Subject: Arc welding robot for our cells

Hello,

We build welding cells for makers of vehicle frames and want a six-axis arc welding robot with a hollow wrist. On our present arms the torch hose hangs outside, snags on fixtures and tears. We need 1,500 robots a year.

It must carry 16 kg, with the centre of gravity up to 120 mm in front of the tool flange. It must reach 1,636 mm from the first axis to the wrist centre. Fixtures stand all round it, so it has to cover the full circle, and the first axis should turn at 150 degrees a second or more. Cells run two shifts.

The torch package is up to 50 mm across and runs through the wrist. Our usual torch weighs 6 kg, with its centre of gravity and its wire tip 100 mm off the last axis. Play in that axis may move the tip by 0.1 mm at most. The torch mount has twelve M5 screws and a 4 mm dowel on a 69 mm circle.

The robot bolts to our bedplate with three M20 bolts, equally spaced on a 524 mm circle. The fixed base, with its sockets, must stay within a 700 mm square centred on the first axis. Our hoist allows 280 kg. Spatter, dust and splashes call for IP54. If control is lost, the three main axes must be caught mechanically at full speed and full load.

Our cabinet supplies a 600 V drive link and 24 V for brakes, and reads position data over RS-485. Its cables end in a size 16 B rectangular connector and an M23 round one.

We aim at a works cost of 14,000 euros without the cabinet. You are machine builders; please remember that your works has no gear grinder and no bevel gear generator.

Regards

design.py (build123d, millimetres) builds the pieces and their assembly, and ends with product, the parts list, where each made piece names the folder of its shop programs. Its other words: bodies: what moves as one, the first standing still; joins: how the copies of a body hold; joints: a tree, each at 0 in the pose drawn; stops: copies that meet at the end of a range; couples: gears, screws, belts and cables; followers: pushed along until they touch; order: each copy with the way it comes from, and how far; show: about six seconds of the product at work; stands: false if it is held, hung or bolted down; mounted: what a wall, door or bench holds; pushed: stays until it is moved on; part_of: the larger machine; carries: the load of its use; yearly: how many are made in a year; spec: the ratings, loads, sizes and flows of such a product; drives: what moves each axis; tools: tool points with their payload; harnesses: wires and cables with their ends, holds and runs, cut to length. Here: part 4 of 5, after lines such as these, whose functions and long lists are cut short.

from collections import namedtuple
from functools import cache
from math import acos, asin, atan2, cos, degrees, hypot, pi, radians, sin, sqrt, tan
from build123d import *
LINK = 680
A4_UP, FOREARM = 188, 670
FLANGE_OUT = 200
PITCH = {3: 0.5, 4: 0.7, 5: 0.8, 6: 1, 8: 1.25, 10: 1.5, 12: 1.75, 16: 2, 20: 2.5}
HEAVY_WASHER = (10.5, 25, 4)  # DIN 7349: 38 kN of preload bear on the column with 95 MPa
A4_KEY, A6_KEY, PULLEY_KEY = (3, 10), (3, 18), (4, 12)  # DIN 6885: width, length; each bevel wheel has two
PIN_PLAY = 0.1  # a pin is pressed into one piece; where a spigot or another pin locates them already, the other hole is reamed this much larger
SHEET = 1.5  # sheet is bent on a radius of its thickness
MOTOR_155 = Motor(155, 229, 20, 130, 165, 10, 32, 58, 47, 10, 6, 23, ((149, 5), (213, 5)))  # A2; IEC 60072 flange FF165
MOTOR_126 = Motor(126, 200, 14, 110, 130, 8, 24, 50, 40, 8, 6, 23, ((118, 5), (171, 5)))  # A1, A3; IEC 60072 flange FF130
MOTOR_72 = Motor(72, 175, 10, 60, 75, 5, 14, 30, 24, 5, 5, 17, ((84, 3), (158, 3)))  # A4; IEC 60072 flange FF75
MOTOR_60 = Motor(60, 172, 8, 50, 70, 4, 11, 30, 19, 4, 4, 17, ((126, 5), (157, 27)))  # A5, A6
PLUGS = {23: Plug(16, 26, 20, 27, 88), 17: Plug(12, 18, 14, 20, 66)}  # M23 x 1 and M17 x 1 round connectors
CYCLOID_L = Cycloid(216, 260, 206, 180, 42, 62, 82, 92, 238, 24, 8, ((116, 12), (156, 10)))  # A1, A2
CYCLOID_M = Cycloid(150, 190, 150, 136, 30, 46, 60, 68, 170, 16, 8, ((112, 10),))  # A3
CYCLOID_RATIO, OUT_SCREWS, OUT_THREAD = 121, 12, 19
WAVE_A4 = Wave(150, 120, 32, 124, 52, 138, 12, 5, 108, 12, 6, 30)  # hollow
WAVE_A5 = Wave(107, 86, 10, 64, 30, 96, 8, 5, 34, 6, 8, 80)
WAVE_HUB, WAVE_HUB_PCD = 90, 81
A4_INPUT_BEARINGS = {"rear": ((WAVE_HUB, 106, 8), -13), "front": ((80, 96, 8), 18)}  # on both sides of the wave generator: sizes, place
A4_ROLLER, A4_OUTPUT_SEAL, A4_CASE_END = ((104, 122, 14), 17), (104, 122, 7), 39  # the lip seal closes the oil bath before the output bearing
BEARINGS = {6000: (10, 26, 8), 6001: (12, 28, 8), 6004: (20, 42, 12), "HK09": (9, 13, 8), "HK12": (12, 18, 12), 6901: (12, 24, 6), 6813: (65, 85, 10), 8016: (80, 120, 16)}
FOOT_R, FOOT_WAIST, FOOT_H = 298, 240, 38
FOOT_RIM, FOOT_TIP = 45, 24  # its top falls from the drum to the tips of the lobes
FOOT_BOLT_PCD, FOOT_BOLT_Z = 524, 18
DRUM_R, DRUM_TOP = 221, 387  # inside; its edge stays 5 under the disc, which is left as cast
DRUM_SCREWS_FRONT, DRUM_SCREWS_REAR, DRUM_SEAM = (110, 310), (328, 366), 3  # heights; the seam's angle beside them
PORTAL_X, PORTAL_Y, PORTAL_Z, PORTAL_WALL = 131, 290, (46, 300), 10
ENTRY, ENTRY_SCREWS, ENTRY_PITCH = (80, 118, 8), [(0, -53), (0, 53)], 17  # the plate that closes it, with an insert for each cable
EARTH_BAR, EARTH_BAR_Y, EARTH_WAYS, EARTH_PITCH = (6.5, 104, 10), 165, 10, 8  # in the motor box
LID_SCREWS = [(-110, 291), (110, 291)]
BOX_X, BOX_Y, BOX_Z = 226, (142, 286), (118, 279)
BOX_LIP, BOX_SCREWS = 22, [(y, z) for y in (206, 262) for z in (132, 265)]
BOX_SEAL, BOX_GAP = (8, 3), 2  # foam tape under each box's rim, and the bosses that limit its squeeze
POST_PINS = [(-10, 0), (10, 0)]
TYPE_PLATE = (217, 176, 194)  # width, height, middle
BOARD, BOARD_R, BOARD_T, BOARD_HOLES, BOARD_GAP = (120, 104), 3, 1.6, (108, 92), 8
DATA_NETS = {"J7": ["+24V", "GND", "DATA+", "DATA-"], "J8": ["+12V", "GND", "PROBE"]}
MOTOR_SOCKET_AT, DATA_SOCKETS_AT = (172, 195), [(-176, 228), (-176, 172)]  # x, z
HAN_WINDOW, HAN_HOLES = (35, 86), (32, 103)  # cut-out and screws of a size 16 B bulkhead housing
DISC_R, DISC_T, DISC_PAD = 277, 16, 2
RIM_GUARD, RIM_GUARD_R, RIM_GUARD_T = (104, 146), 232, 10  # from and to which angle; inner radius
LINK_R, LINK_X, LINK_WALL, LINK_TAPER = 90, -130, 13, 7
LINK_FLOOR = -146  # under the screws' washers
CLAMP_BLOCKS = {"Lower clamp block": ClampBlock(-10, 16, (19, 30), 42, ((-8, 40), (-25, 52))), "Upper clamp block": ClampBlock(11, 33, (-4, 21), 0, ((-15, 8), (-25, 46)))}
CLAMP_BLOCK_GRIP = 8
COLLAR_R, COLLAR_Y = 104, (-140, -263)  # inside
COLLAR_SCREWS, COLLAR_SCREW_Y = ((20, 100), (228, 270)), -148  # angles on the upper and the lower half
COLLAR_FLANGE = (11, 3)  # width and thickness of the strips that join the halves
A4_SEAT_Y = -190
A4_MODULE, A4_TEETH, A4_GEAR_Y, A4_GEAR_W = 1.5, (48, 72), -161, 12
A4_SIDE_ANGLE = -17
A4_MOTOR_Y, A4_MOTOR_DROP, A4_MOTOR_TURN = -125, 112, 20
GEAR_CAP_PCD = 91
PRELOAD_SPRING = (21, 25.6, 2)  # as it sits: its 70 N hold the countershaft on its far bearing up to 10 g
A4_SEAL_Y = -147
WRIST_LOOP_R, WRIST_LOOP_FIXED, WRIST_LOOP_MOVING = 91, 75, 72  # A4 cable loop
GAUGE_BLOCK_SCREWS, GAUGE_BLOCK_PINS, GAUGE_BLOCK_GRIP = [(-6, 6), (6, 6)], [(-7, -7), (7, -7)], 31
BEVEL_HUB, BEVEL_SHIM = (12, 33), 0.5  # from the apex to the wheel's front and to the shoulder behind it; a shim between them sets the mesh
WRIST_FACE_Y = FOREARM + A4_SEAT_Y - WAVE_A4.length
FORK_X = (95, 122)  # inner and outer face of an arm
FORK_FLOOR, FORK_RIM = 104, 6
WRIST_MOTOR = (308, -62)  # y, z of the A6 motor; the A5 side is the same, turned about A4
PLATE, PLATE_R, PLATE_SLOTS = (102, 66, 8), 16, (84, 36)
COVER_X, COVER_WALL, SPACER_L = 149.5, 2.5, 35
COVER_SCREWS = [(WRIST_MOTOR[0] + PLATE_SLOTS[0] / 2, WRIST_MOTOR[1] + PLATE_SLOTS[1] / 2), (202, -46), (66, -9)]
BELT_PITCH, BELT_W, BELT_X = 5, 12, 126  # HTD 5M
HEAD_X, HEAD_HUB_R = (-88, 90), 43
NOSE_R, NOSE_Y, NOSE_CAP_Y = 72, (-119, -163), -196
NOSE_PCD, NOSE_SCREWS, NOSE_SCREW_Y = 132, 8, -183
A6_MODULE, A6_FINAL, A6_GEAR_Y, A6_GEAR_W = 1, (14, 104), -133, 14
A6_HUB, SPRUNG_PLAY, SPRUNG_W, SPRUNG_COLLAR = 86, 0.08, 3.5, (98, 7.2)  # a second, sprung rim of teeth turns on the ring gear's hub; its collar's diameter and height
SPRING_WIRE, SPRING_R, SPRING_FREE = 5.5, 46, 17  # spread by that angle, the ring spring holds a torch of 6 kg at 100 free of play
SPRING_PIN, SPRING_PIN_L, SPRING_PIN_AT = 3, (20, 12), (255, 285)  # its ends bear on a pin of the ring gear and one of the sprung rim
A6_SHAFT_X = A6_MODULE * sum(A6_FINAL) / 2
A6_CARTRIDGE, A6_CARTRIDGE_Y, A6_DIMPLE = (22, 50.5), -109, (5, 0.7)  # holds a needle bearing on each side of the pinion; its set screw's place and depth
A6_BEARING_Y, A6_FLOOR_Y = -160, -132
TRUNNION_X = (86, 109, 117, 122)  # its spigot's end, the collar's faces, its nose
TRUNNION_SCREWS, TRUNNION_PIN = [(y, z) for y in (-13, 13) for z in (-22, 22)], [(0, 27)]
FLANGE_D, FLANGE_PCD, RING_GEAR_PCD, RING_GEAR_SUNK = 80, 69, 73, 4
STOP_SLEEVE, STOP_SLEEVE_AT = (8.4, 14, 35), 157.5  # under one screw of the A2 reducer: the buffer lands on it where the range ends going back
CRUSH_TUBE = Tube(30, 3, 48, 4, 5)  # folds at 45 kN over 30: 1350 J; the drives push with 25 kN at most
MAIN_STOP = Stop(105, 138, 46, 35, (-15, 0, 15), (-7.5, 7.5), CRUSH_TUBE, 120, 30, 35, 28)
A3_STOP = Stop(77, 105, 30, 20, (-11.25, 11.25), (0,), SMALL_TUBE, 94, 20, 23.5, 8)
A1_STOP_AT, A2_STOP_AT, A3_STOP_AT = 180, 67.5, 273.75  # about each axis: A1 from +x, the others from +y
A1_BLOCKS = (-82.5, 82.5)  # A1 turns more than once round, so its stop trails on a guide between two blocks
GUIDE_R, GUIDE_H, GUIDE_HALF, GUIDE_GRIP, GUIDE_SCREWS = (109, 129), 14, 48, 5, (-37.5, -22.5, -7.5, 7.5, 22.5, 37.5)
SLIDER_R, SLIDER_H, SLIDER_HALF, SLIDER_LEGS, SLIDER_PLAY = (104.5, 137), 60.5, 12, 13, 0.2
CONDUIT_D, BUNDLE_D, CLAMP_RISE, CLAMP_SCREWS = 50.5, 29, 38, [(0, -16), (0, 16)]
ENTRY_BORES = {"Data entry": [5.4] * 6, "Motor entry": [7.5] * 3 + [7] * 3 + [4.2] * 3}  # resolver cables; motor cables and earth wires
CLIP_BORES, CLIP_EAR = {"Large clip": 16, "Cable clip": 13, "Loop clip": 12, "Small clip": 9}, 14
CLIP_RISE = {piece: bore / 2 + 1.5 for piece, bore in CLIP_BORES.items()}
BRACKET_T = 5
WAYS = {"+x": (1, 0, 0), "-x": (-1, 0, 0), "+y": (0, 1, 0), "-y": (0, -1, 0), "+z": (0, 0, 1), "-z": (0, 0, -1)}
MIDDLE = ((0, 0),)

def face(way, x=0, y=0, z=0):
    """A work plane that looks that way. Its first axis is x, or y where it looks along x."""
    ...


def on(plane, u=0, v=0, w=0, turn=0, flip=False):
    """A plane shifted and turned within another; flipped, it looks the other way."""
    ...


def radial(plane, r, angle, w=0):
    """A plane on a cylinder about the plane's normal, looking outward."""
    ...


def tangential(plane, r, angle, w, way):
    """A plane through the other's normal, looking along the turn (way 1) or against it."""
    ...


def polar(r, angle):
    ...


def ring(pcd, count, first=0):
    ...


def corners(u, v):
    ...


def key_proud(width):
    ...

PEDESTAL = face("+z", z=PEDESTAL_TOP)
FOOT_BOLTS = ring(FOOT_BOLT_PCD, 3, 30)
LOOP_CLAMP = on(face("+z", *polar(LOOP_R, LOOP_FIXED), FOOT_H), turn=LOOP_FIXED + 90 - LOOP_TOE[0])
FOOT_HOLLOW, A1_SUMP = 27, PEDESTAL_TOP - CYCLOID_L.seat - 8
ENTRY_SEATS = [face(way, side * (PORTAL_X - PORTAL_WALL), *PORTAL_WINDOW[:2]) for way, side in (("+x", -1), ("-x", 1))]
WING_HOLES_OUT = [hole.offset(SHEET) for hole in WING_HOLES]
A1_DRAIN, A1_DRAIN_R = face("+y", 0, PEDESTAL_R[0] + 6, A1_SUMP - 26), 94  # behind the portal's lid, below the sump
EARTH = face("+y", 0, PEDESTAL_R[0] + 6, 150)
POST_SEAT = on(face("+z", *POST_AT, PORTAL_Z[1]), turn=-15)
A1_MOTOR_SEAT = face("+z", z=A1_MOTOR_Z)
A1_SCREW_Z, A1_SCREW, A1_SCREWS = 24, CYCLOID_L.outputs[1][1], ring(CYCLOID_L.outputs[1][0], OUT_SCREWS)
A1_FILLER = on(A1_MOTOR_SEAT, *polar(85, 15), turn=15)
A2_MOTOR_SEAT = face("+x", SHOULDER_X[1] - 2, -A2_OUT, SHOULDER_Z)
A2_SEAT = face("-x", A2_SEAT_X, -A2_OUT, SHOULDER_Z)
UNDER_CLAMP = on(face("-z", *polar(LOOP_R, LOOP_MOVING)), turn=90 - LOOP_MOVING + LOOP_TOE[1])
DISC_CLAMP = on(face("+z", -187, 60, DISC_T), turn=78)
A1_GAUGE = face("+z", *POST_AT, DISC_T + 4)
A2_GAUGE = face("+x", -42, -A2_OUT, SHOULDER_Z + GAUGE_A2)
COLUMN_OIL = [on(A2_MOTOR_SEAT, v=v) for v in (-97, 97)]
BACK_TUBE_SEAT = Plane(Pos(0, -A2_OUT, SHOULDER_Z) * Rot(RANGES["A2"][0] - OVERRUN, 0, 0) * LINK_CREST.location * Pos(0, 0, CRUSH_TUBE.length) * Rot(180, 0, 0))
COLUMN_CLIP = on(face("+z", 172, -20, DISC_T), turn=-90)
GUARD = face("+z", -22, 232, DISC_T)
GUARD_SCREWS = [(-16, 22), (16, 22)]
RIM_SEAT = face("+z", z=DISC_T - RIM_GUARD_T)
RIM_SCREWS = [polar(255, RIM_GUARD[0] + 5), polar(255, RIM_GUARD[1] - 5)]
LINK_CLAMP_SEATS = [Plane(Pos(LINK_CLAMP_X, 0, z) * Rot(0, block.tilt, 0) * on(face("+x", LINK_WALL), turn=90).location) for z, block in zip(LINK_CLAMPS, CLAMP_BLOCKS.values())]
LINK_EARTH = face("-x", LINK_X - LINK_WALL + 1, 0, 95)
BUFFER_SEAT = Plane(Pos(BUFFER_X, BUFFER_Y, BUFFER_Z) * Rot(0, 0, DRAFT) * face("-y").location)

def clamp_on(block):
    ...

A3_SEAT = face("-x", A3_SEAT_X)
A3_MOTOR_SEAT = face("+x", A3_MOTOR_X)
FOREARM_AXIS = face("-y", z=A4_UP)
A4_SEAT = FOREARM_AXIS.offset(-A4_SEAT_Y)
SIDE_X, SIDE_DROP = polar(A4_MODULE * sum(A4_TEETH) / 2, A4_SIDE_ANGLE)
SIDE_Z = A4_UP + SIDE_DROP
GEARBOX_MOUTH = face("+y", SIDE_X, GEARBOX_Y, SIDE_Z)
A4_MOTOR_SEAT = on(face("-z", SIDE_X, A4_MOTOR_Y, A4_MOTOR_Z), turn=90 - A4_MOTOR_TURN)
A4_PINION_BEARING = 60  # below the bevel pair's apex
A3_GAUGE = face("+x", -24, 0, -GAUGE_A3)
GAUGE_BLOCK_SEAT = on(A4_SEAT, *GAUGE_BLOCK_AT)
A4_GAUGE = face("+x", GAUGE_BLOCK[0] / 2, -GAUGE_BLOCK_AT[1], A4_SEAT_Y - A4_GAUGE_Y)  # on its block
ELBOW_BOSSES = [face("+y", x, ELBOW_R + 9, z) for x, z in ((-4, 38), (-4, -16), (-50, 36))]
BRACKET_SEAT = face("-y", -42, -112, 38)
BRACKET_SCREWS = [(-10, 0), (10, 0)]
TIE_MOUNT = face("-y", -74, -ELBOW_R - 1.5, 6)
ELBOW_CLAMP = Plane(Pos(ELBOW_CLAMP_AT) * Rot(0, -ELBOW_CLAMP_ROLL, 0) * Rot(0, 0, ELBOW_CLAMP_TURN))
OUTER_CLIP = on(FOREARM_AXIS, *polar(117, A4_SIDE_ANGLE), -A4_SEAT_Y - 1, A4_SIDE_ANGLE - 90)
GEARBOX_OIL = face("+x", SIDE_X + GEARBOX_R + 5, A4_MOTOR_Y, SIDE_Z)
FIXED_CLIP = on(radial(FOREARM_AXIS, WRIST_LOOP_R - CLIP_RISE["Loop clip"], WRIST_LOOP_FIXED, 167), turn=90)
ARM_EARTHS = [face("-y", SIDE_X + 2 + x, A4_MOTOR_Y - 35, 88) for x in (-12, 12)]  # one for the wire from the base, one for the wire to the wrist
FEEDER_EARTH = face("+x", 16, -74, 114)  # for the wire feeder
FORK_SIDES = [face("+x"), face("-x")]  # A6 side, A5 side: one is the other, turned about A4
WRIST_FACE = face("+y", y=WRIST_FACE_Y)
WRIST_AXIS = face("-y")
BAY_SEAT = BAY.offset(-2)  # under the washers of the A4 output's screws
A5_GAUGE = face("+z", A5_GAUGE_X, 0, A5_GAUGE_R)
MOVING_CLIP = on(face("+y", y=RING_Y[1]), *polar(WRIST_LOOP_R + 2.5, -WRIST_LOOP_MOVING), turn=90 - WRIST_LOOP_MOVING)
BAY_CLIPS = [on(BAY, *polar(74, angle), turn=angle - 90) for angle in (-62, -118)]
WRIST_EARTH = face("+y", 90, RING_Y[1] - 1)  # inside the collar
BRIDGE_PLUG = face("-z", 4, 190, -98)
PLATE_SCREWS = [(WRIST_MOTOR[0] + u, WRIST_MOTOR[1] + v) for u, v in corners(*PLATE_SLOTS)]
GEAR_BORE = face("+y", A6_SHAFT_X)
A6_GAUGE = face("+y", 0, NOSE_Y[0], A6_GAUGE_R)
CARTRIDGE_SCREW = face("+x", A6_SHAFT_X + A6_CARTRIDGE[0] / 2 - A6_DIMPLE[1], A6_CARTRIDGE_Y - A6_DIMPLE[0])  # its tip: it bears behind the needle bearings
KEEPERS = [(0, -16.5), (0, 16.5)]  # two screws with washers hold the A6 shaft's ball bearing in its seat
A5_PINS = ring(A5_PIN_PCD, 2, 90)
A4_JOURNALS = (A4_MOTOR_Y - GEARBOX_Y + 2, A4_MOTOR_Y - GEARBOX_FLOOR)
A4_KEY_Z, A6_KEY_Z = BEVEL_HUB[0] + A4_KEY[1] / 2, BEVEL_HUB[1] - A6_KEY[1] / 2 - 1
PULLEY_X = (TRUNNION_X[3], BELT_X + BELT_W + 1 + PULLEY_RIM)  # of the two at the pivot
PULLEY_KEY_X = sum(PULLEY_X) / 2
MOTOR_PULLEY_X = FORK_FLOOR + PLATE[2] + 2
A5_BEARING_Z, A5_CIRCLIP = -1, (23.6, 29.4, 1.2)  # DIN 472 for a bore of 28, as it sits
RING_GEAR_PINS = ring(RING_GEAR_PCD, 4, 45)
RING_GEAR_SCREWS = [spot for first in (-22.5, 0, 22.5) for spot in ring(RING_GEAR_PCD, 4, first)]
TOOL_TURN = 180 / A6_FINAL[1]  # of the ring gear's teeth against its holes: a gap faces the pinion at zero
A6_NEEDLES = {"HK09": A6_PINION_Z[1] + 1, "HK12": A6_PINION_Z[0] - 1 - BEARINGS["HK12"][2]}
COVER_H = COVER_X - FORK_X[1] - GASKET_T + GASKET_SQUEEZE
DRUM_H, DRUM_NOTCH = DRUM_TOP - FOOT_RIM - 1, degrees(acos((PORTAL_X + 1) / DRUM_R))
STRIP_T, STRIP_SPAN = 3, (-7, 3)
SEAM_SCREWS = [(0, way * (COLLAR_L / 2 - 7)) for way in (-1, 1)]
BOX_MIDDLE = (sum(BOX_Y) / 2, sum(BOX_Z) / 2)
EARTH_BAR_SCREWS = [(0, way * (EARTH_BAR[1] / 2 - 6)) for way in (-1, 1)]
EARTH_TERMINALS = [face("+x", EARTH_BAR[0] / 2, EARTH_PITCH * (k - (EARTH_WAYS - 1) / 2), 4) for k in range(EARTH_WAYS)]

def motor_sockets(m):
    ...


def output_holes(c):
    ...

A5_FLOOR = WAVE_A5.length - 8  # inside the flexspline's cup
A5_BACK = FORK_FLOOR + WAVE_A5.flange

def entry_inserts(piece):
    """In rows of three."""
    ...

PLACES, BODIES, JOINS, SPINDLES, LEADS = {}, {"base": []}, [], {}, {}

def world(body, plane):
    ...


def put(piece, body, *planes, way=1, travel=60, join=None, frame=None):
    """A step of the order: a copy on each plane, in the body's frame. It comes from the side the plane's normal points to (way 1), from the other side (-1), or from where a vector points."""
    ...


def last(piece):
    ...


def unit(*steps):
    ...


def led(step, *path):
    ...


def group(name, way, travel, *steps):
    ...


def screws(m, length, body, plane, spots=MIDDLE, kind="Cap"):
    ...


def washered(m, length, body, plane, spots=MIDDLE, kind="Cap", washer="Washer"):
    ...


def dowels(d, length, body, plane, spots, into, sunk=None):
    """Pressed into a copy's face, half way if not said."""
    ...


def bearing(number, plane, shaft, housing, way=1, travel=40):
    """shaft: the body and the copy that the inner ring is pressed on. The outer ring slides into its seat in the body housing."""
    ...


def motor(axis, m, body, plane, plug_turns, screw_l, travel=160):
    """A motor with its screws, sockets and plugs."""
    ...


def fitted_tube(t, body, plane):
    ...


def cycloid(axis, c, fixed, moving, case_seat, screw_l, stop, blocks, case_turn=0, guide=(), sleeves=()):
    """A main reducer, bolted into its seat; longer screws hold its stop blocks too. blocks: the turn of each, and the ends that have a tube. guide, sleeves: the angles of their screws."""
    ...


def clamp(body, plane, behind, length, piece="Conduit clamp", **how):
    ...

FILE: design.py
def link_clamp(piece, seat_plane, tip, *path):
    """The clamp is screwed to its block on the bench; both go in through a window, tipped over the block's edge by that angle."""
    block = CLAMP_BLOCKS[piece]
    top, edge = Plane(seat_plane.location * clamp_on(block).location), on(seat_plane, block.outline[0][tip < 0])
    bench, step = group(piece, seat_plane.z_dir, 0, put(piece, "link", seat_plane), *clamp("link", top, CLAMP_BLOCK_GRIP, 16))
    return [bench, {**led(step, *path), "turn": {"at": list(world("link", edge).origin), "axis": [0, 1, 0], "angle": tip}},
            screws(6, 25, "link", on(seat_plane, w=-LINK_WALL, flip=True), CLAMP_SCREWS)]


def clip(body, plane, piece="Cable clip"):
    return [put(piece, body, plane, travel=15), screws(4, 8, body, plane.offset(1.4), [(0, CLIP_EAR)], "Button")]


def key(body, shaft, d, width, length, z, turn=0):
    return put(f"Key {width}x{width}x{length}", body, radial(shaft, d / 2 + key_proud(width) - width, turn, z), travel=15)


def link_screws(c, length, z):
    """Grade 10.9 on hard washers: by friction alone the M12 hold 5700 N m at A2, the M10 3800 N m at A3."""
    pcd, screw = c.outputs[0]
    return washered(screw, length, "link", face("-x", LINK_FLOOR, 0, z), ring(pcd, OUT_SCREWS, 15))


def spring_pin(k, into):
    length = SPRING_PIN_L[k]
    return put(f"Spring pin {SPRING_PIN}x{length}", "flange", on(RING_GEAR, *polar(SPRING_R, SPRING_PIN_AT[k]), SPRING_TOP - length), travel=length + 5, join=(into, "press"))


def shaft_end(body, plane):
    return [put("Large washer M4", body, plane), screws(4, 8, body, plane.offset(1), kind="Button")]


def belt_drive(axis, side):
    """A wrist motor on its sliding plate, its pulleys and its belt."""
    plate, pulley = on(side, *WRIST_MOTOR, FORK_FLOOR), on(side, *WRIST_MOTOR, MOTOR_PULLEY_X, 180)
    return [put("Motor plate", "wrist", plate),
            *washered(5, 18, "wrist", side.offset(FORK_FLOOR + PLATE[2]), [p for p in PLATE_SCREWS if p not in COVER_SCREWS]),  # the washers bridge the slots
            put("Cover spacer", "wrist", *[on(side, *p, FORK_FLOOR + PLATE[2]) for p in COVER_SCREWS]),
            *motor(axis, MOTOR_60, "wrist", on(plate, turn=180, flip=True), (-90, -102), 16, 260),
            put("Motor pulley", axis + " rotor", pulley),
            put("Set screw M4x8", axis + " rotor", radial(pulley, MOTOR_60.shaft / 2 + 8, 90, (BELT_X - 1 - MOTOR_PULLEY_X) / 2), travel=12),
            put(axis + " pulley", axis + " input", side.offset(PULLEY_X[0])), *shaft_end(axis + " input", side.offset(PULLEY_X[1])),
            {"put": put(axis + " belt", "wrist", side.offset(BELT_X))["put"], "in_place": "wound"}]  # endless: laid round the large pulley and slid onto the small one


def belt_cover(side):
    return [put("Cover gasket", "wrist", side.offset(FORK_X[1]), join=("Wrist body-1", "glue")), put("Belt cover", "wrist", side.offset(COVER_X - COVER_H)),
            screws(5, 10, "wrist", side.offset(COVER_X), COVER_SCREWS, "Button")]


def collar(piece, angles, way, strip_z):
    """A half with its flange; serrated washers earth it through its coat."""
    return [*group(piece, way, 130, put(piece, "arm", FOREARM_AXIS.offset(-COLLAR_Y[0])),
                   put("Collar flange", "arm", COLLAR_SEAM.offset(strip_z), way=WAYS["-x"], join=(piece + "-1", "weld"))),
            *[step for angle in angles for step in washered(4, 8, "arm", radial(FOREARM_AXIS, COLLAR_R + SHEET, angle, -COLLAR_SCREW_Y), kind="Button", washer="Serrated washer")]]


def box_nuts(side, box):
    return put("Clinch nut M5", "base", *[face("+x" if side > 0 else "-x", side * (PORTAL_X + BOX_GAP + SHEET), y, z) for y, z in BOX_SCREWS], travel=10, join=(box, "press"))  # clinched


def box_screws(side):
    return put("Cap screw M5x16", "base", *[face("-x" if side > 0 else "+x", side * (PORTAL_X - PORTAL_WALL), y, z) for y, z in BOX_SCREWS], travel=20)


def drum_half(piece, side, heights):
    return group(piece, (*polar(side, -DRUM_SEAM), 0), 260, put(piece, "base", face("+z", z=FOOT_RIM + 1)),
                 put("Seam tab", "base", *[on(face("+z", z=z), turn=90 * side) for z in heights], way=(0, -side, 0), join=(piece + "-1", "weld")),
                 {**put(piece.replace("Drum", "Liner"), "base", face("+z", z=FOOT_RIM + 1), travel=DRUM_H + 10, join=(piece + "-1", "glue")),
                  "turn": {"at": [0, 0, 0], "axis": [0, 0, 1], "angle": STRIP_SPAN[0]}})


GUIDE_SEAT = on(PEDESTAL, w=CYCLOID_L.top - CYCLOID_L.seat, turn=A1_STOP_AT)
SIDE_AXIS = face("-y", SIDE_X, A4_MOTOR_Y, SIDE_Z)
COUNTERSHAFT = on(SIDE_AXIS, turn=A4_SIDE_ANGLE)  # teeth stand in each other's gaps as drawn
HOLLOW_GEAR = on(FOREARM_AXIS, turn=A4_SIDE_ANGLE + 180 / A4_TEETH[1])
A4_PINION = on(A4_MOTOR_SEAT, w=-A4_MOTOR_DROP)
COLLAR_SEAM = face("+z", -COLLAR_R - SHEET - COLLAR_FLANGE[0] / 2, sum(COLLAR_Y) / 2, A4_UP)
A5_UNIT = on(FORK_SIDES[1], w=A5_BACK, flip=True)
A6_SHAFT = face("-y", A6_SHAFT_X)
A6_PINION = FORK_SIDES[0].offset(A6_SHAFT_X)
TOOL = WRIST_AXIS.offset(FLANGE_OUT)
RING_GEAR, SPRING_TOP = on(WRIST_AXIS, w=-A6_GEAR_Y, turn=TOOL_TURN), A6_GEAR_W + SPRUNG_COLLAR[1] + SPRING_WIRE
BOARD_SEAT = face("+x", -BOX_X, *BOX_MIDDLE)
EARTH_BAR_SEAT = face("-x", BOX_X - BOARD_GAP, EARTH_BAR_Y, BOX_MIDDLE[1])

MOTOR_SOCKET = face("+y", MOTOR_SOCKET_AT[0], BOX_Y[1], MOTOR_SOCKET_AT[1])
DATA_SOCKETS = [face("+y", x, BOX_Y[1], z) for x, z in DATA_SOCKETS_AT]
SPINDLES.update({"A4 countershaft": SIDE_AXIS, "A4 input": A4_SEAT, "A5 input": A5_UNIT, "A6 input": A6_PINION.offset(40), "A6 shaft": A6_SHAFT.offset(80)})

# Screws go in with threadlocker, which also seals the threads that open into the head's grease.
# A1 to A4 run in oil; A5 and A6 are packed with grease, and their ball bearings are sealed.
ORDER = [
    # base and A1
    put("Base", "base", Plane.XY),
    put("Screw plug", "base", A1_DRAIN, travel=15),
    *clamp("base", LOOP_CLAMP, FOOT_H - FOOT_HOLLOW, 20, "Bundle clamp"),
    put("Floor washer", "base", *[face("+z", *p, FOOT_BOLT_Z) for p in FOOT_BOLTS]),
    put("Floor bolt", "base", *[face("+z", *p, FOOT_BOLT_Z + 3) for p in FOOT_BOLTS], travel=80),
    dowels(4, 12, "base", POST_SEAT, POST_PINS, "Base-1"),
    put("Zero post", "base", POST_SEAT), screws(8, 20, "base", on(POST_SEAT, w=-PORTAL_WALL, flip=True)),
    *washered(6, 12, "base", EARTH, washer="Serrated washer"),
    *cycloid("A1", CYCLOID_L, "base", "column", PEDESTAL, 35, MAIN_STOP, {A1_STOP_AT + turn: [way] for turn, way in zip(A1_BLOCKS, (1, -1))}, guide=GUIDE_SCREWS),
    put("A1 trailing stop", "trailing stop", GUIDE_SEAT.offset(GUIDE_H - SLIDER_LEGS), frame="base"),
    put("Column", "column", Plane.XY, travel=120),
    put("Heavy washer M10", "column", *[face("+z", *spot, A1_SCREW_Z) for spot in A1_SCREWS], travel=30),
    screws(A1_SCREW, 80, "column", face("+z", z=A1_SCREW_Z + HEAVY_WASHER[2]), A1_SCREWS),
    *motor("A1", MOTOR_126, "column", on(A1_MOTOR_SEAT, turn=90), (180, 192), 30, 320),
    *clamp("column", UNDER_CLAMP, DISC_T, 25, "Bundle clamp", travel=20), *clamp("column", DISC_CLAMP, DISC_T, 25), *clip("column", COLUMN_CLIP),
    put("Cable guard", "column", GUARD), screws(5, 12, "column", GUARD.offset(BRACKET_T), GUARD_SCREWS, "Button"),
    put("Rim guard", "column", RIM_SEAT), screws(4, 16, "column", RIM_SEAT.offset(RIM_GUARD_T), RIM_SCREWS),
    put("A1 gauge", "column", A1_GAUGE), put("A2 gauge", "column", A2_GAUGE), put("Screw plug", "column", A1_FILLER), put("Screw plug", "column", *COLUMN_OIL),
    # A2 and the link arm
    *cycloid("A2", CYCLOID_L, "column", "link", A2_SEAT, 35, MAIN_STOP, {-A2_STOP_AT: [1]}, -A2_STOP_AT - A1_STOP_AT - A1_BLOCKS[0], sleeves=[-STOP_SLEEVE_AT]),
    *motor("A2", MOTOR_155, "column", on(A2_MOTOR_SEAT, turn=-90), (0, 0), 35),
    *fitted_tube(CRUSH_TUBE, "column", BACK_TUBE_SEAT),
    put("Link arm", "link", Plane.XY, way=WAYS["-x"], travel=120),
    *link_screws(CYCLOID_L, 55, 0),
    put("Buffer", "link", BUFFER_SEAT, travel=15),
    *link_clamp("Lower clamp block", LINK_CLAMP_SEATS[0], -50, (30, 15, 0), (0, 0, -140), (-20, 0, -65), (-150, 0, 0)),
    *link_clamp("Upper clamp block", LINK_CLAMP_SEATS[1], 70, (28, 14, 0), (0, 0, 140), (-25, 0, 70), (-150, 0, 0)),
    *washered(5, 12, "link", LINK_EARTH, washer="Serrated washer"),
    # arm housing with A3 and A4
    *group("arm", WAYS["+x"], 150,
           put("Arm housing", "arm", Plane.XY),
           *washered(5, 10, "arm", FEEDER_EARTH, kind="Button", washer="Serrated washer"),
           *cycloid("A3", CYCLOID_M, "arm", "link", A3_SEAT, 30, A3_STOP, {-A3_STOP_AT: [1, -1]}),
           put("Lip seal 70x85x8", "arm", FOREARM_AXIS.offset(-A4_SEAL_Y), join=("Arm housing-1", "press")),
           *group("A4 countershaft", WAYS["+y"], 130,
                  put("A4 countershaft", "A4 countershaft", COUNTERSHAFT), put("Shim ring 10", "A4 countershaft", SIDE_AXIS.offset(BEVEL_HUB[1] - BEVEL_SHIM), way=-1, travel=90),
                  *[key("A4 countershaft", COUNTERSHAFT, 10, *A4_KEY, A4_KEY_Z, turn) for turn in (0, 180)],
                  put("Bevel wheel", "A4 countershaft", COUNTERSHAFT, way=-1, travel=90),
                  put("A4 spacer", "A4 countershaft", SIDE_AXIS.offset(A4_JOURNALS[0] + BEARINGS[6000][2]), way=-1, travel=70),
                  bearing(6000, SIDE_AXIS.offset(A4_JOURNALS[0]), ("A4 countershaft", "A4 countershaft-1"), "arm", -1),
                  bearing(6001, SIDE_AXIS.offset(A4_JOURNALS[1]), ("A4 countershaft", "A4 countershaft-1"), "arm")),
           *group("gearbox cap", WAYS["+y"], 40, put("Gearbox cap", "arm", GEARBOX_MOUTH), put("O-ring 77x2", "arm", GEARBOX_MOUTH.offset(-5), way=-1),
                  put("Preload spring", "arm", SIDE_AXIS.offset(A4_JOURNALS[0] - PRELOAD_SPRING[2]), travel=20)),
           screws(4, 16, "arm", GEARBOX_MOUTH.offset(8), ring(GEAR_CAP_PCD, 4)),
           *group("A4 pinion", WAYS["-z"], 120,
                  put("A4 bevel pinion", "A4 rotor", A4_PINION),
                  bearing(6004, A4_PINION.offset(A4_PINION_BEARING), ("A4 rotor", "A4 bevel pinion-1"), "arm", travel=60)),
           put("A4 bearing sleeve", "arm", A4_PINION.offset(A4_PINION_BEARING + BEARINGS[6004][2])),
           *motor("A4", MOTOR_72, "arm", A4_MOTOR_SEAT, (-62, -110), 20),
           *motor("A3", MOTOR_126, "arm", A3_MOTOR_SEAT, (180, 192), 25, 150),
           *group("A4 reducer", WAYS["-y"], 100,
                  unit(put("A4 reducer case", "arm", A4_SEAT), put("A4 crossed roller", "arm", A4_SEAT.offset(A4_ROLLER[1])),
                       put("A4 output seal", "arm", on(A4_SEAT, w=A4_CASE_END, flip=True)),
                       *[put(f"A4 {end} bearing", body, A4_SEAT.offset(A4_INPUT_BEARINGS[end][1]), frame="arm") for end, body in (("rear", "arm"), ("front", "wrist"))],
                       put("A4 flexspline", "wrist", WRIST_AXIS.offset(-WRIST_FACE_Y - WAVE_A4.length)), put("A4 wave generator", "A4 input", HOLLOW_GEAR.offset(-A4_SEAT_Y))),
                  put("O-ring 125x2", "arm", A4_SEAT.offset(0.8), way=-1),
                  put("A4 hollow gear", "A4 input", HOLLOW_GEAR.offset(-A4_GEAR_Y), way=-1),
                  screws(4, 16, "A4 input", on(HOLLOW_GEAR, w=-A4_GEAR_Y, flip=True), ring(WAVE_HUB_PCD, 6))),
           screws(WAVE_A4.screw, 40, "arm", A4_SEAT.offset(WAVE_A4.flange), ring(WAVE_A4.pcd, WAVE_A4.count)),
           put("Screw plug", "arm", GEARBOX_OIL), put("Screw plug", "arm", ELBOW_BOSSES[2]), put("A3 gauge", "arm", A3_GAUGE, travel=80),
           dowels(4, 12, "arm", GAUGE_BLOCK_SEAT, GAUGE_BLOCK_PINS, "Arm housing-1"), put("A4 gauge block", "arm", GAUGE_BLOCK_SEAT),
           screws(5, 40, "arm", GAUGE_BLOCK_SEAT.offset(GAUGE_BLOCK_GRIP), GAUGE_BLOCK_SCREWS),
           *collar("Collar bottom", COLLAR_SCREWS[1], WAYS["-y"], -COLLAR_FLANGE[1]), *clip("arm", FIXED_CLIP, "Loop clip"), *clip("arm", OUTER_CLIP, "Large clip"),
           *[step for stud in ARM_EARTHS for step in washered(5, 10, "arm", stud, washer="Serrated washer")],
           put("Tie mount", "arm", TIE_MOUNT), screws(4, 8, "arm", TIE_MOUNT.offset(2), kind="Button"),
           put("Elbow bracket", "arm", BRACKET_SEAT), screws(6, 16, "arm", BRACKET_SEAT.offset(BRACKET_T), BRACKET_SCREWS),
           *clamp("arm", ELBOW_CLAMP, BRACKET_T, 12, travel=20)),
    *link_screws(CYCLOID_M, 40, LINK),
    # wrist body
    put("O-ring 79x2", "wrist", WRIST_FACE.offset(0.8), way=-1),
    put("Hollow shaft", "wrist", WRIST_FACE, way=-1, travel=130), put("Hose liner", "wrist", WRIST_FACE, way=-1, travel=130),
    *group("wrist body", WAYS["-y"], 60, put("Wrist body", "wrist", Plane.XY), dowels(6, 16, "wrist", WRIST_FACE, [(WAVE_A4.out_pcd / 2, 0)], "Wrist body-1", 8.5)),
    *washered(WAVE_A4.out_screw, 50, "wrist", BAY_SEAT, ring(WAVE_A4.out_pcd, WAVE_A4.out_count, 15)),
    put("A4 gauge", "arm", Plane(GAUGE_BLOCK_SEAT.location * A4_GAUGE.location)),
    *clip("wrist", MOVING_CLIP, "Loop clip"), *[step for plane in BAY_CLIPS for step in clip("wrist", plane, "Small clip")], put("Screw plug", "wrist", BRIDGE_PLUG),
    *washered(5, 10, "wrist", WRIST_EARTH, washer="Serrated washer"),
    # swivel head with A6
    *group("head", WAYS["-y"], 150,
           put("Swivel head", "head", Plane.XY),
           put("Lip seal 65x80x8", "head", WRIST_AXIS.offset(-A6_FLOOR_Y - 8), join=("Swivel head-1", "press")),
           *group("tool flange", WAYS["-y"], 170,  # the pinion is laid into mesh on the bench, and goes in with the ring gear
                  put("Tool flange", "flange", TOOL),
                  bearing(8016, WRIST_AXIS.offset(-A6_BEARING_Y), ("flange", "Tool flange-1"), "head", -1, 70),
                  *group("ring gear", WAYS["+y"], 60,  # a clamp holds the two rims in line until the pinion is in mesh
                         put("A6 ring gear", "flange", RING_GEAR), spring_pin(0, "A6 ring gear-1"),
                         *group("sprung rim", WAYS["-y"], 30, put("A6 sprung rim", "flange", RING_GEAR.offset(A6_GEAR_W)), spring_pin(1, "A6 sprung rim-1")),
                         put("A6 ring spring", "flange", RING_GEAR.offset(SPRING_TOP - SPRING_WIRE / 2), travel=20)),
                  put("Spring pin 4x20", "flange", *[on(WRIST_AXIS, *spot, -A6_BEARING_Y - 10) for spot in RING_GEAR_PINS], way=-1, join=("Tool flange-1", "press")),
                  screws(3, 30, "flange", on(WRIST_AXIS, w=RING_GEAR_SUNK - A6_GEAR_Y, flip=True), RING_GEAR_SCREWS),
                  *group("A6 cartridge", WAYS["+x"], 30,
                         put("A6 bearing cartridge", "head", A6_SHAFT.offset(-A6_CARTRIDGE_Y)),
                         put("Needle bearing HK09", "head", A6_SHAFT.offset(A6_NEEDLES["HK09"]), join=("A6 bearing cartridge-1", "press")),
                         put("A6 pinion shaft", "A6 shaft", A6_SHAFT, way=-1),
                         put("Needle bearing HK12", "head", A6_SHAFT.offset(A6_NEEDLES["HK12"]), way=-1, travel=130, join=("A6 bearing cartridge-1", "press")))),
           put("Set screw M4x8", "head", CARTRIDGE_SCREW.offset(8), travel=15),
           bearing(6000, A6_SHAFT.offset(BEVEL_HUB[1]), ("A6 shaft", "A6 pinion shaft-1"), "head", -1, 100),
           *washered(4, 8, "head", GEAR_BORE.offset(-BEVEL_HUB[1]), KEEPERS, "Button"),
           put("Shim ring 10", "A6 shaft", A6_SHAFT.offset(BEVEL_HUB[1] - BEVEL_SHIM), way=-1, travel=90),
           *[led(key("A6 shaft", A6_SHAFT, 10, *A6_KEY, A6_KEY_Z, turn), (way, 0, 0), (0, 90, 0)) for turn, way in ((0, 6), (180, -6))],
           put("Bevel wheel", "A6 shaft", A6_SHAFT, way=-1, travel=90), *shaft_end("A6 shaft", on(A6_SHAFT, w=BEVEL_HUB[0], flip=True)),
           *group("nose cap", WAYS["-y"], 60, put("Nose cap", "head", WRIST_AXIS.offset(-NOSE_Y[1])),
                  put("Lip seal 80x100x10", "head", on(WRIST_AXIS, w=-NOSE_CAP_Y - 4, flip=True), join=("Nose cap-1", "press"))),
           screws(5, 30, "head", WRIST_AXIS.offset(-NOSE_SCREW_Y), ring(NOSE_PCD, NOSE_SCREWS, 22.5)),
           put("A6 gauge", "head", A6_GAUGE, travel=30),
           dowels(4, 12, "head", FORK_SIDES[0].offset(HEAD_X[1]), TRUNNION_PIN, "Swivel head-1", 8)),
    # A5 reducer in one arm of the fork, the trunnion in the other
    *group("A5 reducer", WAYS["-x"], 60,  # the dowels are pressed in while an anvil can stand in the flexspline's cup
           unit(put("A5 flexspline", "head", A5_UNIT), put("A5 pilot bearing", "head", A5_UNIT.offset(A5_FLOOR)),
                put("A5 reducer case", "wrist", A5_UNIT), put("A5 crossed roller", "wrist", A5_UNIT.offset(14))),
           dowels(6, 16, "head", A5_UNIT.offset(WAVE_A5.length), A5_PINS, "A5 flexspline-1", 7.5)),
    screws(WAVE_A5.out_screw, 25, "head", on(A5_UNIT, w=A5_FLOOR, flip=True), ring(WAVE_A5.out_pcd, WAVE_A5.out_count)),
    *group("A5 input", WAYS["-x"], 60,  # the cover's bearing is pressed on at the bench
           put("A5 wave generator", "A5 input", A5_UNIT),
           *group("A5 cover", WAYS["-x"], 60,
                  put("A5 gear cover", "wrist", FORK_SIDES[1].offset(A5_BACK)),
                  bearing(6001, FORK_SIDES[1].offset(A5_BACK + A5_BEARING_Z), ("A5 input", "A5 wave generator-1"), "wrist"),
                  put("Circlip 28", "wrist", FORK_SIDES[1].offset(A5_BACK + A5_BEARING_Z + BEARINGS[6001][2]), travel=15, join=("A5 gear cover-1", "snap")))),
    screws(WAVE_A5.screw, 22, "wrist", FORK_SIDES[1].offset(A5_BACK + 4), ring(WAVE_A5.pcd, WAVE_A5.count)),
    *[put("Shim ring 12", "A5 input", FORK_SIDES[1].offset(PULLEY_X[0] - back)) for back in (1, 0)], key("A5 input", FORK_SIDES[1], 12, *PULLEY_KEY, PULLEY_KEY_X),
    *group("trunnion", WAYS["+x"], 80,
           put("Trunnion", "head", FORK_SIDES[0].offset(HEAD_X[1])),
           bearing(6813, FORK_SIDES[0].offset(TRUNNION_X[1] - BEARINGS[6813][2]), ("head", "Trunnion-1"), "wrist", -1),
           *group("A6 pinion", WAYS["-x"], 80,
                  put("A6 bevel pinion", "A6 input", A6_PINION), put("Shim ring 12", "A6 input", FORK_SIDES[0].offset(TRUNNION_X[0] - 1), travel=70),
                  bearing(6901, FORK_SIDES[0].offset(TRUNNION_X[0]), ("A6 input", "A6 bevel pinion-1"), "head", travel=70)),
           put("A6 spacer", "A6 input", FORK_SIDES[0].offset(TRUNNION_X[0] + BEARINGS[6901][2])),
           bearing(6901, FORK_SIDES[0].offset(TRUNNION_X[3] - BEARINGS[6901][2]), ("A6 input", "A6 bevel pinion-1"), "head"),
           put("Shim ring 12", "A6 input", FORK_SIDES[0].offset(PULLEY_X[0])), key("A6 input", FORK_SIDES[0], 12, *PULLEY_KEY, PULLEY_KEY_X)),
    screws(4, 35, "head", FORK_SIDES[0].offset(TRUNNION_X[2]), TRUNNION_SCREWS), put("A5 gauge", "wrist", A5_GAUGE),
    put("Sealing cap 52", "head", GEAR_BORE.offset(25), travel=30, join=("Swivel head-1", "press")),  # once the bevel pair's backlash and contact are checked through this bore
    *belt_drive("A5", FORK_SIDES[1]), *belt_drive("A6", FORK_SIDES[0]),
    # drum and boxes
    *drum_half("Drum right", 1, DRUM_SCREWS_REAR), *drum_half("Drum left", -1, DRUM_SCREWS_FRONT),
    *[step for hole in WING_HOLES_OUT for step in washered(5, 10, "base", hole, kind="Button", washer="Serrated washer")],
    *[put("Button screw M5x6", "base", *[radial(Plane.XY, DRUM_R + SHEET, angle, z) for z in heights]) for angle, heights in ((-90, DRUM_SCREWS_FRONT), (90, DRUM_SCREWS_REAR))],
    *[put("Box seal", "base", Plane((0, 0, BOX_MIDDLE[1]), x_dir=(side, 0, 0), z_dir=(0, 0, side)), way=(side, 0, 0), join=("Base-1", "glue")) for side in (1, -1)],
    *group("motor box", WAYS["+x"], 120,
           put("Motor box", "base", face("+z", BOX_X, *BOX_MIDDLE)), box_nuts(1, "Motor box-1"),
           led(put("Clinch nut M4", "base", *[on(MOTOR_SOCKET, *p, -SHEET, flip=True) for p in corners(*HAN_HOLES)], join=("Motor box-1", "press")),  # clinched
               (0, -56, 0), (-110, 0, 9)),
           put("Standoff", "base", *[on(EARTH_BAR_SEAT, *p, -BOARD_GAP) for p in EARTH_BAR_SCREWS], way=-1, travel=15, join=("Motor box-1", "press")),  # clinched
           put("Earth bar", "base", EARTH_BAR_SEAT, travel=100), screws(3, 16, "base", EARTH_BAR_SEAT.offset(EARTH_BAR[2]), EARTH_BAR_SCREWS),
           put("Motor connector", "base", MOTOR_SOCKET), screws(4, 8, "base", MOTOR_SOCKET.offset(4), corners(*HAN_HOLES), "Button")),
    box_screws(1),
    *group("data box", WAYS["-x"], 120,
           put("Data box", "base", face("+z", -BOX_X, *BOX_MIDDLE)), box_nuts(-1, "Data box-1"),
           put("Standoff", "base", *[on(BOARD_SEAT, *p) for p in corners(*BOARD_HOLES)], way=-1, travel=15, join=("Data box-1", "press")),  # clinched
           put("Resolver board", "base", BOARD_SEAT.offset(BOARD_GAP), travel=120), screws(3, 6, "base", BOARD_SEAT.offset(BOARD_GAP + BOARD_T), corners(*BOARD_HOLES)),
           put("Data socket", "base", *DATA_SOCKETS), put("Socket nut", "base", *[on(p, w=-SHEET, flip=True) for p in DATA_SOCKETS], travel=15)),
    box_screws(-1), put("Socket cap", "base", *[p.offset(17) for p in DATA_SOCKETS], travel=15),
    *[step for piece, plane in zip(ENTRY_BORES, ENTRY_SEATS) for step in (put(piece, "base", plane), screws(4, 16, "base", plane.offset(ENTRY[2]), ENTRY_SCREWS))],
    # covers, once the harness is in
    put("Portal lid", "base", face("+z", 0, PORTAL_Y + SHEET, PORTAL_Z[0]), way=WAYS["+y"], travel=130),
    put("Button screw M5x10", "base", *[face("+y", x, PORTAL_Y + SHEET, z) for x, z in LID_SCREWS], travel=15),
    put("Type plate", "base", face("+y", 0, PORTAL_Y + SHEET, TYPE_PLATE[2]), join=("Portal lid-1", "glue")),
    *collar("Collar top", COLLAR_SCREWS[0], WAYS["+z"], 0),
    screws(4, 12, "arm", COLLAR_SEAM.offset(COLLAR_FLANGE[1]), SEAM_SCREWS, "Button"), put("Nut M4", "arm", *[on(COLLAR_SEAM, *spot, -COLLAR_FLANGE[1], 30, True) for spot in SEAM_SCREWS], travel=10),
    *belt_cover(FORK_SIDES[0]), *belt_cover(FORK_SIDES[1]),
]


# ================================================================ wiring
# The controller stands in a cabinet of its own, with the fuses, the six drives, the brakes' outputs and the stop circuit that cuts them.
# Each drive limits its motor's current and trips on the winding sensor.
# X30, motor connector: modules A to C carry three phases from the 600 V link for each motor (A2 6.5 A, A1 and A3 4 A, A4 1.6 A, A5 and A6 1.1 A;
#     peaks are three times that), and module D 24 V, 0.7 A for each brake, which holds without power.
#     Each cable has its own insert in the entry plate, which seals it and clamps its screen all round.
# Earth bar, one conductor a terminal: 1 to 6 the motors' earth cores, 7 link arm, 8 arm housing, 9 base, 10 the frame of X30.
#     A bonding wire goes on from the arm housing to the wrist body, 0.03 ohm from X30; the column is earthed by its two motors, through the bare seats.
# The collar is too short for jacketed cables to roll in: those of A5 and A6 are stripped before the A4 loop, and their fine-stranded cores
#     and screened pairs go on in a loose braid.
# X31, data socket: 24 V, 0.3 A and the RS-485 line to the resolver board's J7. X32: 12 V for the mastering probe and its signal, J8.
# The board's J1 to J6 excite and read the resolver and the winding sensor of each motor through four screened pairs; their drain ends on pin 9.
MOTOR_AMPS = {1: 4, 2: 6.5, 3: 4, 4: 1.6, 5: 1.1, 6: 1.1}
MOTOR_MM2 = {1: 1, 2: 1, 3: 1, 4: 0.75, 5: 0.75, 6: 0.75}
WRIST_MOTORS, PAIR_D, BONDING = (5, 6), 2, "4 mm2 green-yellow flex"
POWER_CORES = [("U", "black"), ("V", "brown"), ("PE", "green-yellow"), ("BRAKE+", "red"), ("BRAKE-", "blue"), ("W", "grey")]
SIGNAL_COLOURS = ["white", "brown", "green", "yellow", "grey", "pink", "blue", "red", "black"]
CONDUIT = "conduit 38"


def resolver_nets(axis):
    return ["EXC_A" if axis < 4 else "EXC_B", "GND", f"SIN{axis}+", f"SIN{axis}-", f"COS{axis}+", f"COS{axis}-", f"TEMP{axis}", "GND", "GND"]


def held(piece, k, rise):
    plane = Plane(PLACES[piece][k - 1]).offset(rise)
    return {"by": f"{piece}-{k}", "at": list(plane.origin), "along": list(plane.x_dir)}


def motor_end(lead):
    housing, plug, size, plane = LEADS[lead]
    return {"on": housing, "drawn": plug, "by": f"M{size} {6 if lead[0] == 'M' else 9}", "at": list(plane.origin), "out": list(plane.z_dir),
            "keyed": "by its insert and by the length of its lead"}


def power_cores(axis):
    """Net, pin at the motor, colour and current."""
    return [(net if net == "PE" else f"A{axis} {net}", str(pin), colour, MOTOR_AMPS[axis] if len(net) == 1 else 0.7 * (net != "PE")) for pin, (net, colour) in enumerate(POWER_CORES, 1)]


def jacketed(kind, d, start, lead, cores):
    """A cable to a motor's plug, or only to the collar."""
    stripped = int(lead[1]) in WRIST_MOTORS
    return {"kind": kind, "d": d, "from": start, "to": "collar" if stripped else lead, "cores": [[net, pin, lead * stripped + pin, colour, amps] for net, pin, colour, amps in cores]}


def motor_cables(axis):
    signals = [(net, str(pin), colour, 0.05) for pin, (net, colour) in enumerate(zip(resolver_nets(axis), SIGNAL_COLOURS), 1)]
    yield jacketed(f"6x{MOTOR_MM2[axis]} screened PTFE robot cable 600 V", ENTRY_BORES["Motor entry"][axis - 1], f"box {axis}", f"M{axis}", power_cores(axis))
    yield jacketed("8x0.14 robot cable, screened twisted pairs with drain wire", ENTRY_BORES["Data entry"][axis - 1], f"J{axis}", f"R{axis}", signals)
    if axis in WRIST_MOTORS:
        for pair in (signals[:2], signals[2:4], signals[4:6], signals[6:]):
            yield {"kind": f"{len(pair)}x0.14 screened twisted-pair PTFE robot cable", "d": PAIR_D, "from": "collar", "to": f"R{axis}",
                   "cores": [[net, f"R{axis}{pin}", pin, colour, amps] for net, pin, colour, amps in pair]}

def contacts(axis):
    """Of X30, by the pin at the motor."""
    u, v, w = (f"{'ABC'[(axis - 1) // 2]}{3 * ((axis - 1) % 2) + k}" for k in (1, 2, 3))
    return {"1": u, "2": v, "4": f"D{2 * axis - 1}", "5": f"D{2 * axis}", "6": w}


def bare_cores(axis):
    """Where a motor cable's jacket has ended: in the motor box, and from the collar on."""
    for net, pin, colour, amps in power_cores(axis):
        size = f"{MOTOR_MM2[axis]} mm2 {colour} PTFE 600 V"
        yield [net, f"bar {axis}.1" if net == "PE" else f"X30 A{axis}.{contacts(axis)[pin]}", f"box {axis}.{pin}", size, amps]
        if axis in WRIST_MOTORS:
            yield [net, f"collar.M{axis}{pin}", f"M{axis}.{pin}", size, amps]


def insert(piece, k):
    return on(Plane(PLACES[piece][0]), *entry_inserts(piece)[k - 1], ENTRY[2] / 2)


def entry_hold(piece, k):
    return {"by": piece + "-1", "at": list(insert(piece, k).origin), "along": list(insert(piece, k).z_dir), "after": piece + "-1"}


def jacket_end(body, plane):
    return {"by": "strip", "body": body, "at": list(world(body, plane).origin), "along": list(plane.z_dir)}


def connector_end(*names):
    middle = sum((CONTACTS[name] for name in names), Vector()) / len(names)
    return {"on": "Motor connector-1", "by": "ferrule", "at": list(middle), "out": [0, -1, 0], "row": [0, 0, 1], "amps": 16,  # crimped
            "pins": {name: list(CONTACTS[name]) for name in names}}


def bar_end(k):
    mouth = Plane(EARTH_BAR_SEAT.location * EARTH_TERMINALS[k - 1].location)
    return {"on": "Earth bar-1", "by": "ferrule", "at": list(mouth.origin), "out": list(mouth.z_dir)}


def stud_end(screw, body, plane, out, m=5):
    return {"on": screw, "by": f"ring M{m}", "at": list(world(body, plane).origin), "out": out, "row": list(plane.z_dir)}


def socket_leads(name, k, ref, length):
    tail = {"on": f"Data socket-{k}", "by": "solder", "at": list(DATA_SOCKETS[k - 1].offset(-10).origin), "out": [0, -1, 0], "row": [0, 0, 1], "pitch": 3}
    return {"name": name + " leads", "after": "Socket nut-2", "ends": {name: tail, ref: {"board": "Resolver board-1", "ref": ref}},
            "runs": [{"via": [name, length, ref], "cover": "twisted"}],
            "wires": [[net, f"{name}.{pin}", f"{ref}.{pin}", f"AWG26 {colour}", 0.3] for pin, (net, colour) in enumerate(zip(DATA_NETS[ref], ("red", "blue", "green", "yellow")), 1)]}


INSERT = MOTOR_SOCKET.offset(-8)
CONTACTS = {f"{module}{k + 1}": INSERT.from_local_coords((pitch * (k % row - (row - 1) / 2), first + 5 * (k // row), 0))
            for module, count, row, pitch, first in (("A", 6, 3, 8, -30), ("B", 6, 3, 8, -15), ("C", 6, 3, 8, 0), ("D", 12, 4, 5, 15), ("PE", 1, 1, 0, 36)) for k in range(count)}
HARNESSES = [
    {"name": "Cable set", "after": "A6 belt-1",
     "ends": {**{f"X30 A{k}": connector_end(*contacts(k).values()) for k in MOTOR_AMPS},
              **{f"bar {k}": bar_end(k) for k in range(1, 9)},
              **{f"box {k}": jacket_end("base", insert("Motor entry", k).offset(-20)) for k in MOTOR_AMPS},
              "collar": jacket_end("arm", tangential(FOREARM_AXIS, WRIST_LOOP_R, WRIST_LOOP_FIXED - 15, 167, 1)),
              "link": stud_end(last("Cap screw M5x12"), "link", LINK_EARTH, [0, 0, 1]),
              "arm in": stud_end("Cap screw M5x10-1", "arm", ARM_EARTHS[0], [-0.94, 0, -0.34]), "arm out": stud_end("Cap screw M5x10-2", "arm", ARM_EARTHS[1], [1, 0, 0]),
              "wrist stud": stud_end("Cap screw M5x10-3", "wrist", WRIST_EARTH, [0, 0, 1]),
              **{f"J{k}": {"board": "Resolver board-1", "ref": f"J{k}", "keyed": "by the length of its lead and a numbered sleeve"} for k in MOTOR_AMPS},
              **{lead: motor_end(lead) for lead in LEADS}},
     "holds": {**{name: held("Bundle clamp", k, CLAMP_RISE) for k, name in enumerate(("foot", "under"), 1)},
               **{name: held("Conduit clamp", k, CLAMP_RISE) for k, name in enumerate(("disc", "low", "high", "elbow"), 1)},
               **{name: held(piece, k, CLIP_RISE[piece]) for piece, names in zip(CLIP_BORES, (["gearbox"], ["cup"], ["fixed", "moving"], ["bay 1", "bay 2"]))
                  for k, name in enumerate(names, 1)},
               **{f"signal {k}": entry_hold("Data entry", place) for k, place in enumerate((3, 6, 2, 5, 1, 4), 1)},
               **{f"power {k}": entry_hold("Motor entry", k) for k in range(1, 9)},
               "signals": {"at": [-54, 210, 148], "along": [0.55, -0.2, -0.8]}, "power": {"at": [22, 228, 194], "along": [-0.98, 0.15, -0.1]},
               "portal": {"at": [25, 192, 84], "along": [0.92, -0.32, -0.2]},
               "column": {"at": [-62, 205, 456], "along": [-0.97, -0.25, 0]}, "arm": {"at": [-30, -424, 1419], "along": [0.97, -0.2, -0.12]},
               "wrist": {"at": [76, -560, 1555], "along": [0, -0.25, -0.97]}},
     "runs": [*[[f"J{k}", lead, f"signal {k}", fan, "signals"] for k, lead, fan in zip(MOTOR_AMPS, (102, 98, 100, 98, 100, 102), (102, 103, 89, 90, 78, 79))],
              {"via": ["signals", 110, "portal"], "cover": "ties"},
              *[run for k in MOTOR_AMPS for run in ([f"X30 A{k}", 90, f"box {k}", 20, f"power {k}"], [f"bar {k}", 110, f"box {k}"])],
              *[[f"bar {k}", 140, f"power {k}"] for k in (7, 8)],
              *[[f"power {k}", fan, "power"] for k, fan in enumerate((102, 99, 100, 98, 96, 97, 99, 96), 1)],
              {"via": ["power", 205, [-44, 238, 168], [-38, 220, 110], "portal"], "cover": "ties"},
              {"via": ["portal", 150, [90, 158, 77], "foot"], "cover": "sleeve"},
              {"via": ["foot", 1460, *[[*polar(DRUM_R - 21, angle), z] for angle, z in ((-60, 70), (-158, 215), (-72, 354))], "under"], "cover": "tape"},  # rolls along the drum; wrapped, so it doesn't sag
              {"via": ["under", 350, [146, 120, 366], [76, 160, 403], [7, 198, 440], "column"], "cover": "sleeve"},
              ["column", 440, [10, 190, 488], [110, 150, 470], [180, 100, 490], [150, 90, 552], "M1"],
              ["column", 490, [10, 200, 496], [120, 160, 474], [196, 105, 500], [160, 92, 572], "R1"],
              ["column", 435, [15, 210, 490], [120, 175, 456], [176, 80, 432], "cup"],
              ["cup", 245, [172, -80, 450], [170, -115, 540], "M2"], ["cup", 255, [190, -80, 445], [228, -115, 540], "R2"],
              {"via": ["column", 208, [-145, 155, 449], "disc"], "cover": CONDUIT},
              {"via": ["disc", 690, [-206, -64, 448], [-207, -177, 497], [-195, -234, 606], [-186, -240, 731], "low"], "cover": CONDUIT},
              {"via": ["low", 300, [-204, -308, 980], "high"], "cover": "sleeve"},
              ["low", 260, [-190, -300, 945], [-160, -270, 935], [-152, -260, 830], "link"],
              {"via": ["high", 790, [-222, -292, 1321], [-325, -354, 1396], [-373, -483, 1412], [-281, -580, 1397], "elbow"], "cover": CONDUIT},  # long enough for 274 degrees
              {"via": ["elbow", 108, "arm"], "cover": "sleeve"},
              ["arm", 425, [14, -405, 1355], [30, -335, 1268], [62, -240, 1220], [84, -182, 1224], "M3"],
              ["arm", 450, [20, -412, 1350], [38, -340, 1258], [76, -250, 1218], [108, -182, 1222], "R3"],
              ["arm", 132, [14, -444, 1418], [48, -460, 1416], "M4"], ["arm", 278, [20, -465, 1405], [85, -485, 1400], [132, -452, 1365], "R4"],
              ["arm", 110, [10, -430, 1412], "arm in"], ["arm out", 110, [130, -440, 1445], [112, -458, 1470], "gearbox"],
              {"via": ["arm", 192, [20, -443, 1428], [78, -460, 1456], "gearbox"], "cover": "ties"},
              {"via": ["gearbox", 162, [110, -448, 1580], "collar"], "cover": "ties"}, {"via": ["collar", 24, "fixed"], "cover": "shrink"},
              {"via": ["fixed", 505, *[list(world("arm", FOREARM_AXIS).from_local_coords((*polar(COLLAR_R - 7, angle), w)))  # rolls along the collar
                                       for angle, w in ((116, 169), (162, 169), (207, 211), (162, 255), (116, 255))], "moving"], "cover": "braid"},
              ["moving", 110, [70, -514, 1604], "wrist stud"],
              *[{"via": via, "cover": "sleeve"} for via in (
                  ["moving", 115, [60, -527, 1608], [74, -548, 1585], "wrist"],
                  ["wrist", 170, [76, -600, 1522], [84, -655, 1512], "M6"], ["wrist", 245, [68, -600, 1520], [80, -670, 1505], [62, -696, 1464], "R6"],
                  ["wrist", 98, [66, -556, 1505], "bay 1", 75, [0, -552, 1469], "bay 2"],
                  ["bay 2", 245, [-72, -560, 1525], [-76, -605, 1560], [-84, -655, 1574], "M5"],
                  ["bay 2", 300, [-66, -562, 1522], [-68, -610, 1558], [-80, -670, 1581], [-62, -696, 1622], "R5"])]],
     "cables": [cable for axis in MOTOR_AMPS for cable in motor_cables(axis)],
     "wires": [*[wire for axis in MOTOR_AMPS for wire in bare_cores(axis)],
               *[["PE", start + ".1", end + ".1", BONDING] for start, end in (("bar 7", "link"), ("bar 8", "arm in"), ("arm out", "wrist stud"))]]},
    {"name": "Base earth", "after": "@motor box", "ends": {"bar": bar_end(9), "stud": stud_end("Cap screw M6x12-1", "base", EARTH, [1, 0, 0], 6)},
     "holds": {"entry": entry_hold("Motor entry", 9)}, "runs": [["bar", 135, "entry", 170, [70, 215, 160], [55, 165, 150], "stud"]], "wires": [["PE", "bar.1", "stud.1", BONDING]]},
    {"name": "Frame earth", "after": "Motor connector-1", "ends": {"bar": bar_end(10), "X30": connector_end("PE1")},
     "runs": [["bar", 115, "X30"]], "wires": [["PE", "bar.1", "X30.PE1", BONDING]]},
    socket_leads("X31", 1, "J7", 50), socket_leads("X32", 2, "J8", 50)]


# ================================================================ the pieces' list
def thread(plane, d, length, male=False, pitch=None, spots=MIDDLE):
    """Threads that start on the plane and run against its normal."""
    return [{"male": male, "d": d, "pitch": pitch or PITCH[d], "from": list(plane.from_local_coords((*p, 0))), "to": list(plane.from_local_coords((*p, -length)))} for p in spots]


def made(material, finish, *names):
    return {name: {"folder": name.lower().replace(" ", "_"), "material": material, "finish": finish} for name in names}


def bought(name, grams, material="steel", finish="steel", **more):
    return {"bought": name, "grams": grams, "material": material, "finish": finish, **more}


def motor_parts(m, rating, grams):
    name = f"AC servo motor, {m.side} square, {rating}, 600 V link, with oil seal, 24 V holding brake, resolver and winding sensor"
    taps = {"housing": [t for socket in motor_sockets(m) for t in thread(socket, PLUGS[m.plug].stub, 6, pitch=1)], "rotor": thread(face("-z", z=-m.shaft_l), m.centre, 14)}
    shares = {"housing": (0.24, "aluminium", BLACK), "stator": (0.38, "steel", "copper"), "rotor": (0.25, "steel", "steel"),
              "brake": (0.09, "steel", "zinc steel"), "resolver": (0.02, "steel", "copper"), "bearing": (m.side / 1e4, "steel", "steel"), "seal": (0.001, "rubber FKM", "black rubber")}
    return {f"Motor {m.side} {part}": bought(name, round(share * grams), *look, threads=taps.get(part, [])) for part, (share, *look) in shares.items()}


def cycloid_parts(c, torque, grams, *axes):
    name = f"cycloidal reducer {CYCLOID_RATIO}:1, {torque} N m, with main bearings, seal, pin holes in its flange and input gear"
    taps = [tap for screw, spots in output_holes(c).items() for tap in thread(face("+z", z=c.length), screw, OUT_THREAD, spots=spots)]
    return {f"Reducer {c.flange} case": bought(name, round(0.38 * grams), finish=ORANGE), f"Reducer {c.flange} carrier": bought(name, round(0.32 * grams), threads=taps),
            f"Reducer {c.flange} disc": bought(name, round(0.11 * grams)), f"Reducer {c.flange} bearing": bought(name, round(0.025 * grams)),
            **{axis + " input gear": bought(name, 960 if axis == "A1" else 550) for axis in axes}}


def bearing_rings(number, name=None, grams=0):
    return {f"Bearing {number} {side} ring": bought(name, round(share * grams)) if name else {"bought": f"BEARING {number}"} for side, share in (("inner", 0.3), ("outer", 0.7))}


FLOOR_BOLTS = [name for name in BODIES["base"] if name.startswith("Floor bolt")]
ORANGE, BLACK = "#ee7418 paint", "#29292b paint"
A4_UNIT_NAME = f"hollow strain wave reducer {WAVE_A4.ratio}:1, 120 N m, bore 72, with crossed roller bearing, oil-tight FKM lip seal and a pin hole of {6 + PIN_PLAY} at the output, and input shaft on two ball bearings"
A5_UNIT_NAME = f"strain wave reducer {WAVE_A5.ratio}:1, size 25, 82 N m, 178 N m peak, with crossed roller bearing and input pilot bearing"
STANDARDS = {"Cap screw": "ISO4762", "Button screw": "ISO7380", "Set screw": "ISO4026", "Dowel": "ISO2338", "O-ring": "ORING", "Clinch nut": "CLINCH", "Washer": "ISO7089", "Nut": "ISO4032"}
SCREW_FINISH = {"Button screw": {"finish": "zinc steel"},  # those of the main reducers and the nose cap are painted over
                **{f"Cap screw {size}": {"finish": ORANGE} for size in ("M8x35", "M8x30", "M8x50", "M8x70", "M12x55", "M10x40", "M5x30")}, "Washer M12": {"finish": ORANGE}, "Washer M10": {"finish": ORANGE}}
PIECES = {
    **made("ductile iron", ORANGE, "Base"),
    **made("aluminium A356", ORANGE, "Column", "Link arm", "Arm housing", "Wrist body", "Swivel head"),  # heat-treated to T6 by the foundry
    **made("aluminium 6061-T6", ORANGE, "Gearbox cap", "Nose cap"),
    **made("aluminium 6061-T6", "aluminium", "A4 bearing sleeve", "A4 gauge block", "A5 gear cover", "Motor plate", *CLAMP_BLOCKS),
    **made("aluminium 7075-T6", "aluminium", "Motor pulley", "A5 pulley", "A6 pulley", "A1 trailing stop"), **made("aluminium 7075-T6", ORANGE, "Stop block", "A3 stop block"),
    **made("aluminium 6063-T6", ORANGE, "Crush tube", "Small crush tube"),
    **made("case-hardening steel 16MnCr5", "steel", "A6 pinion shaft"),
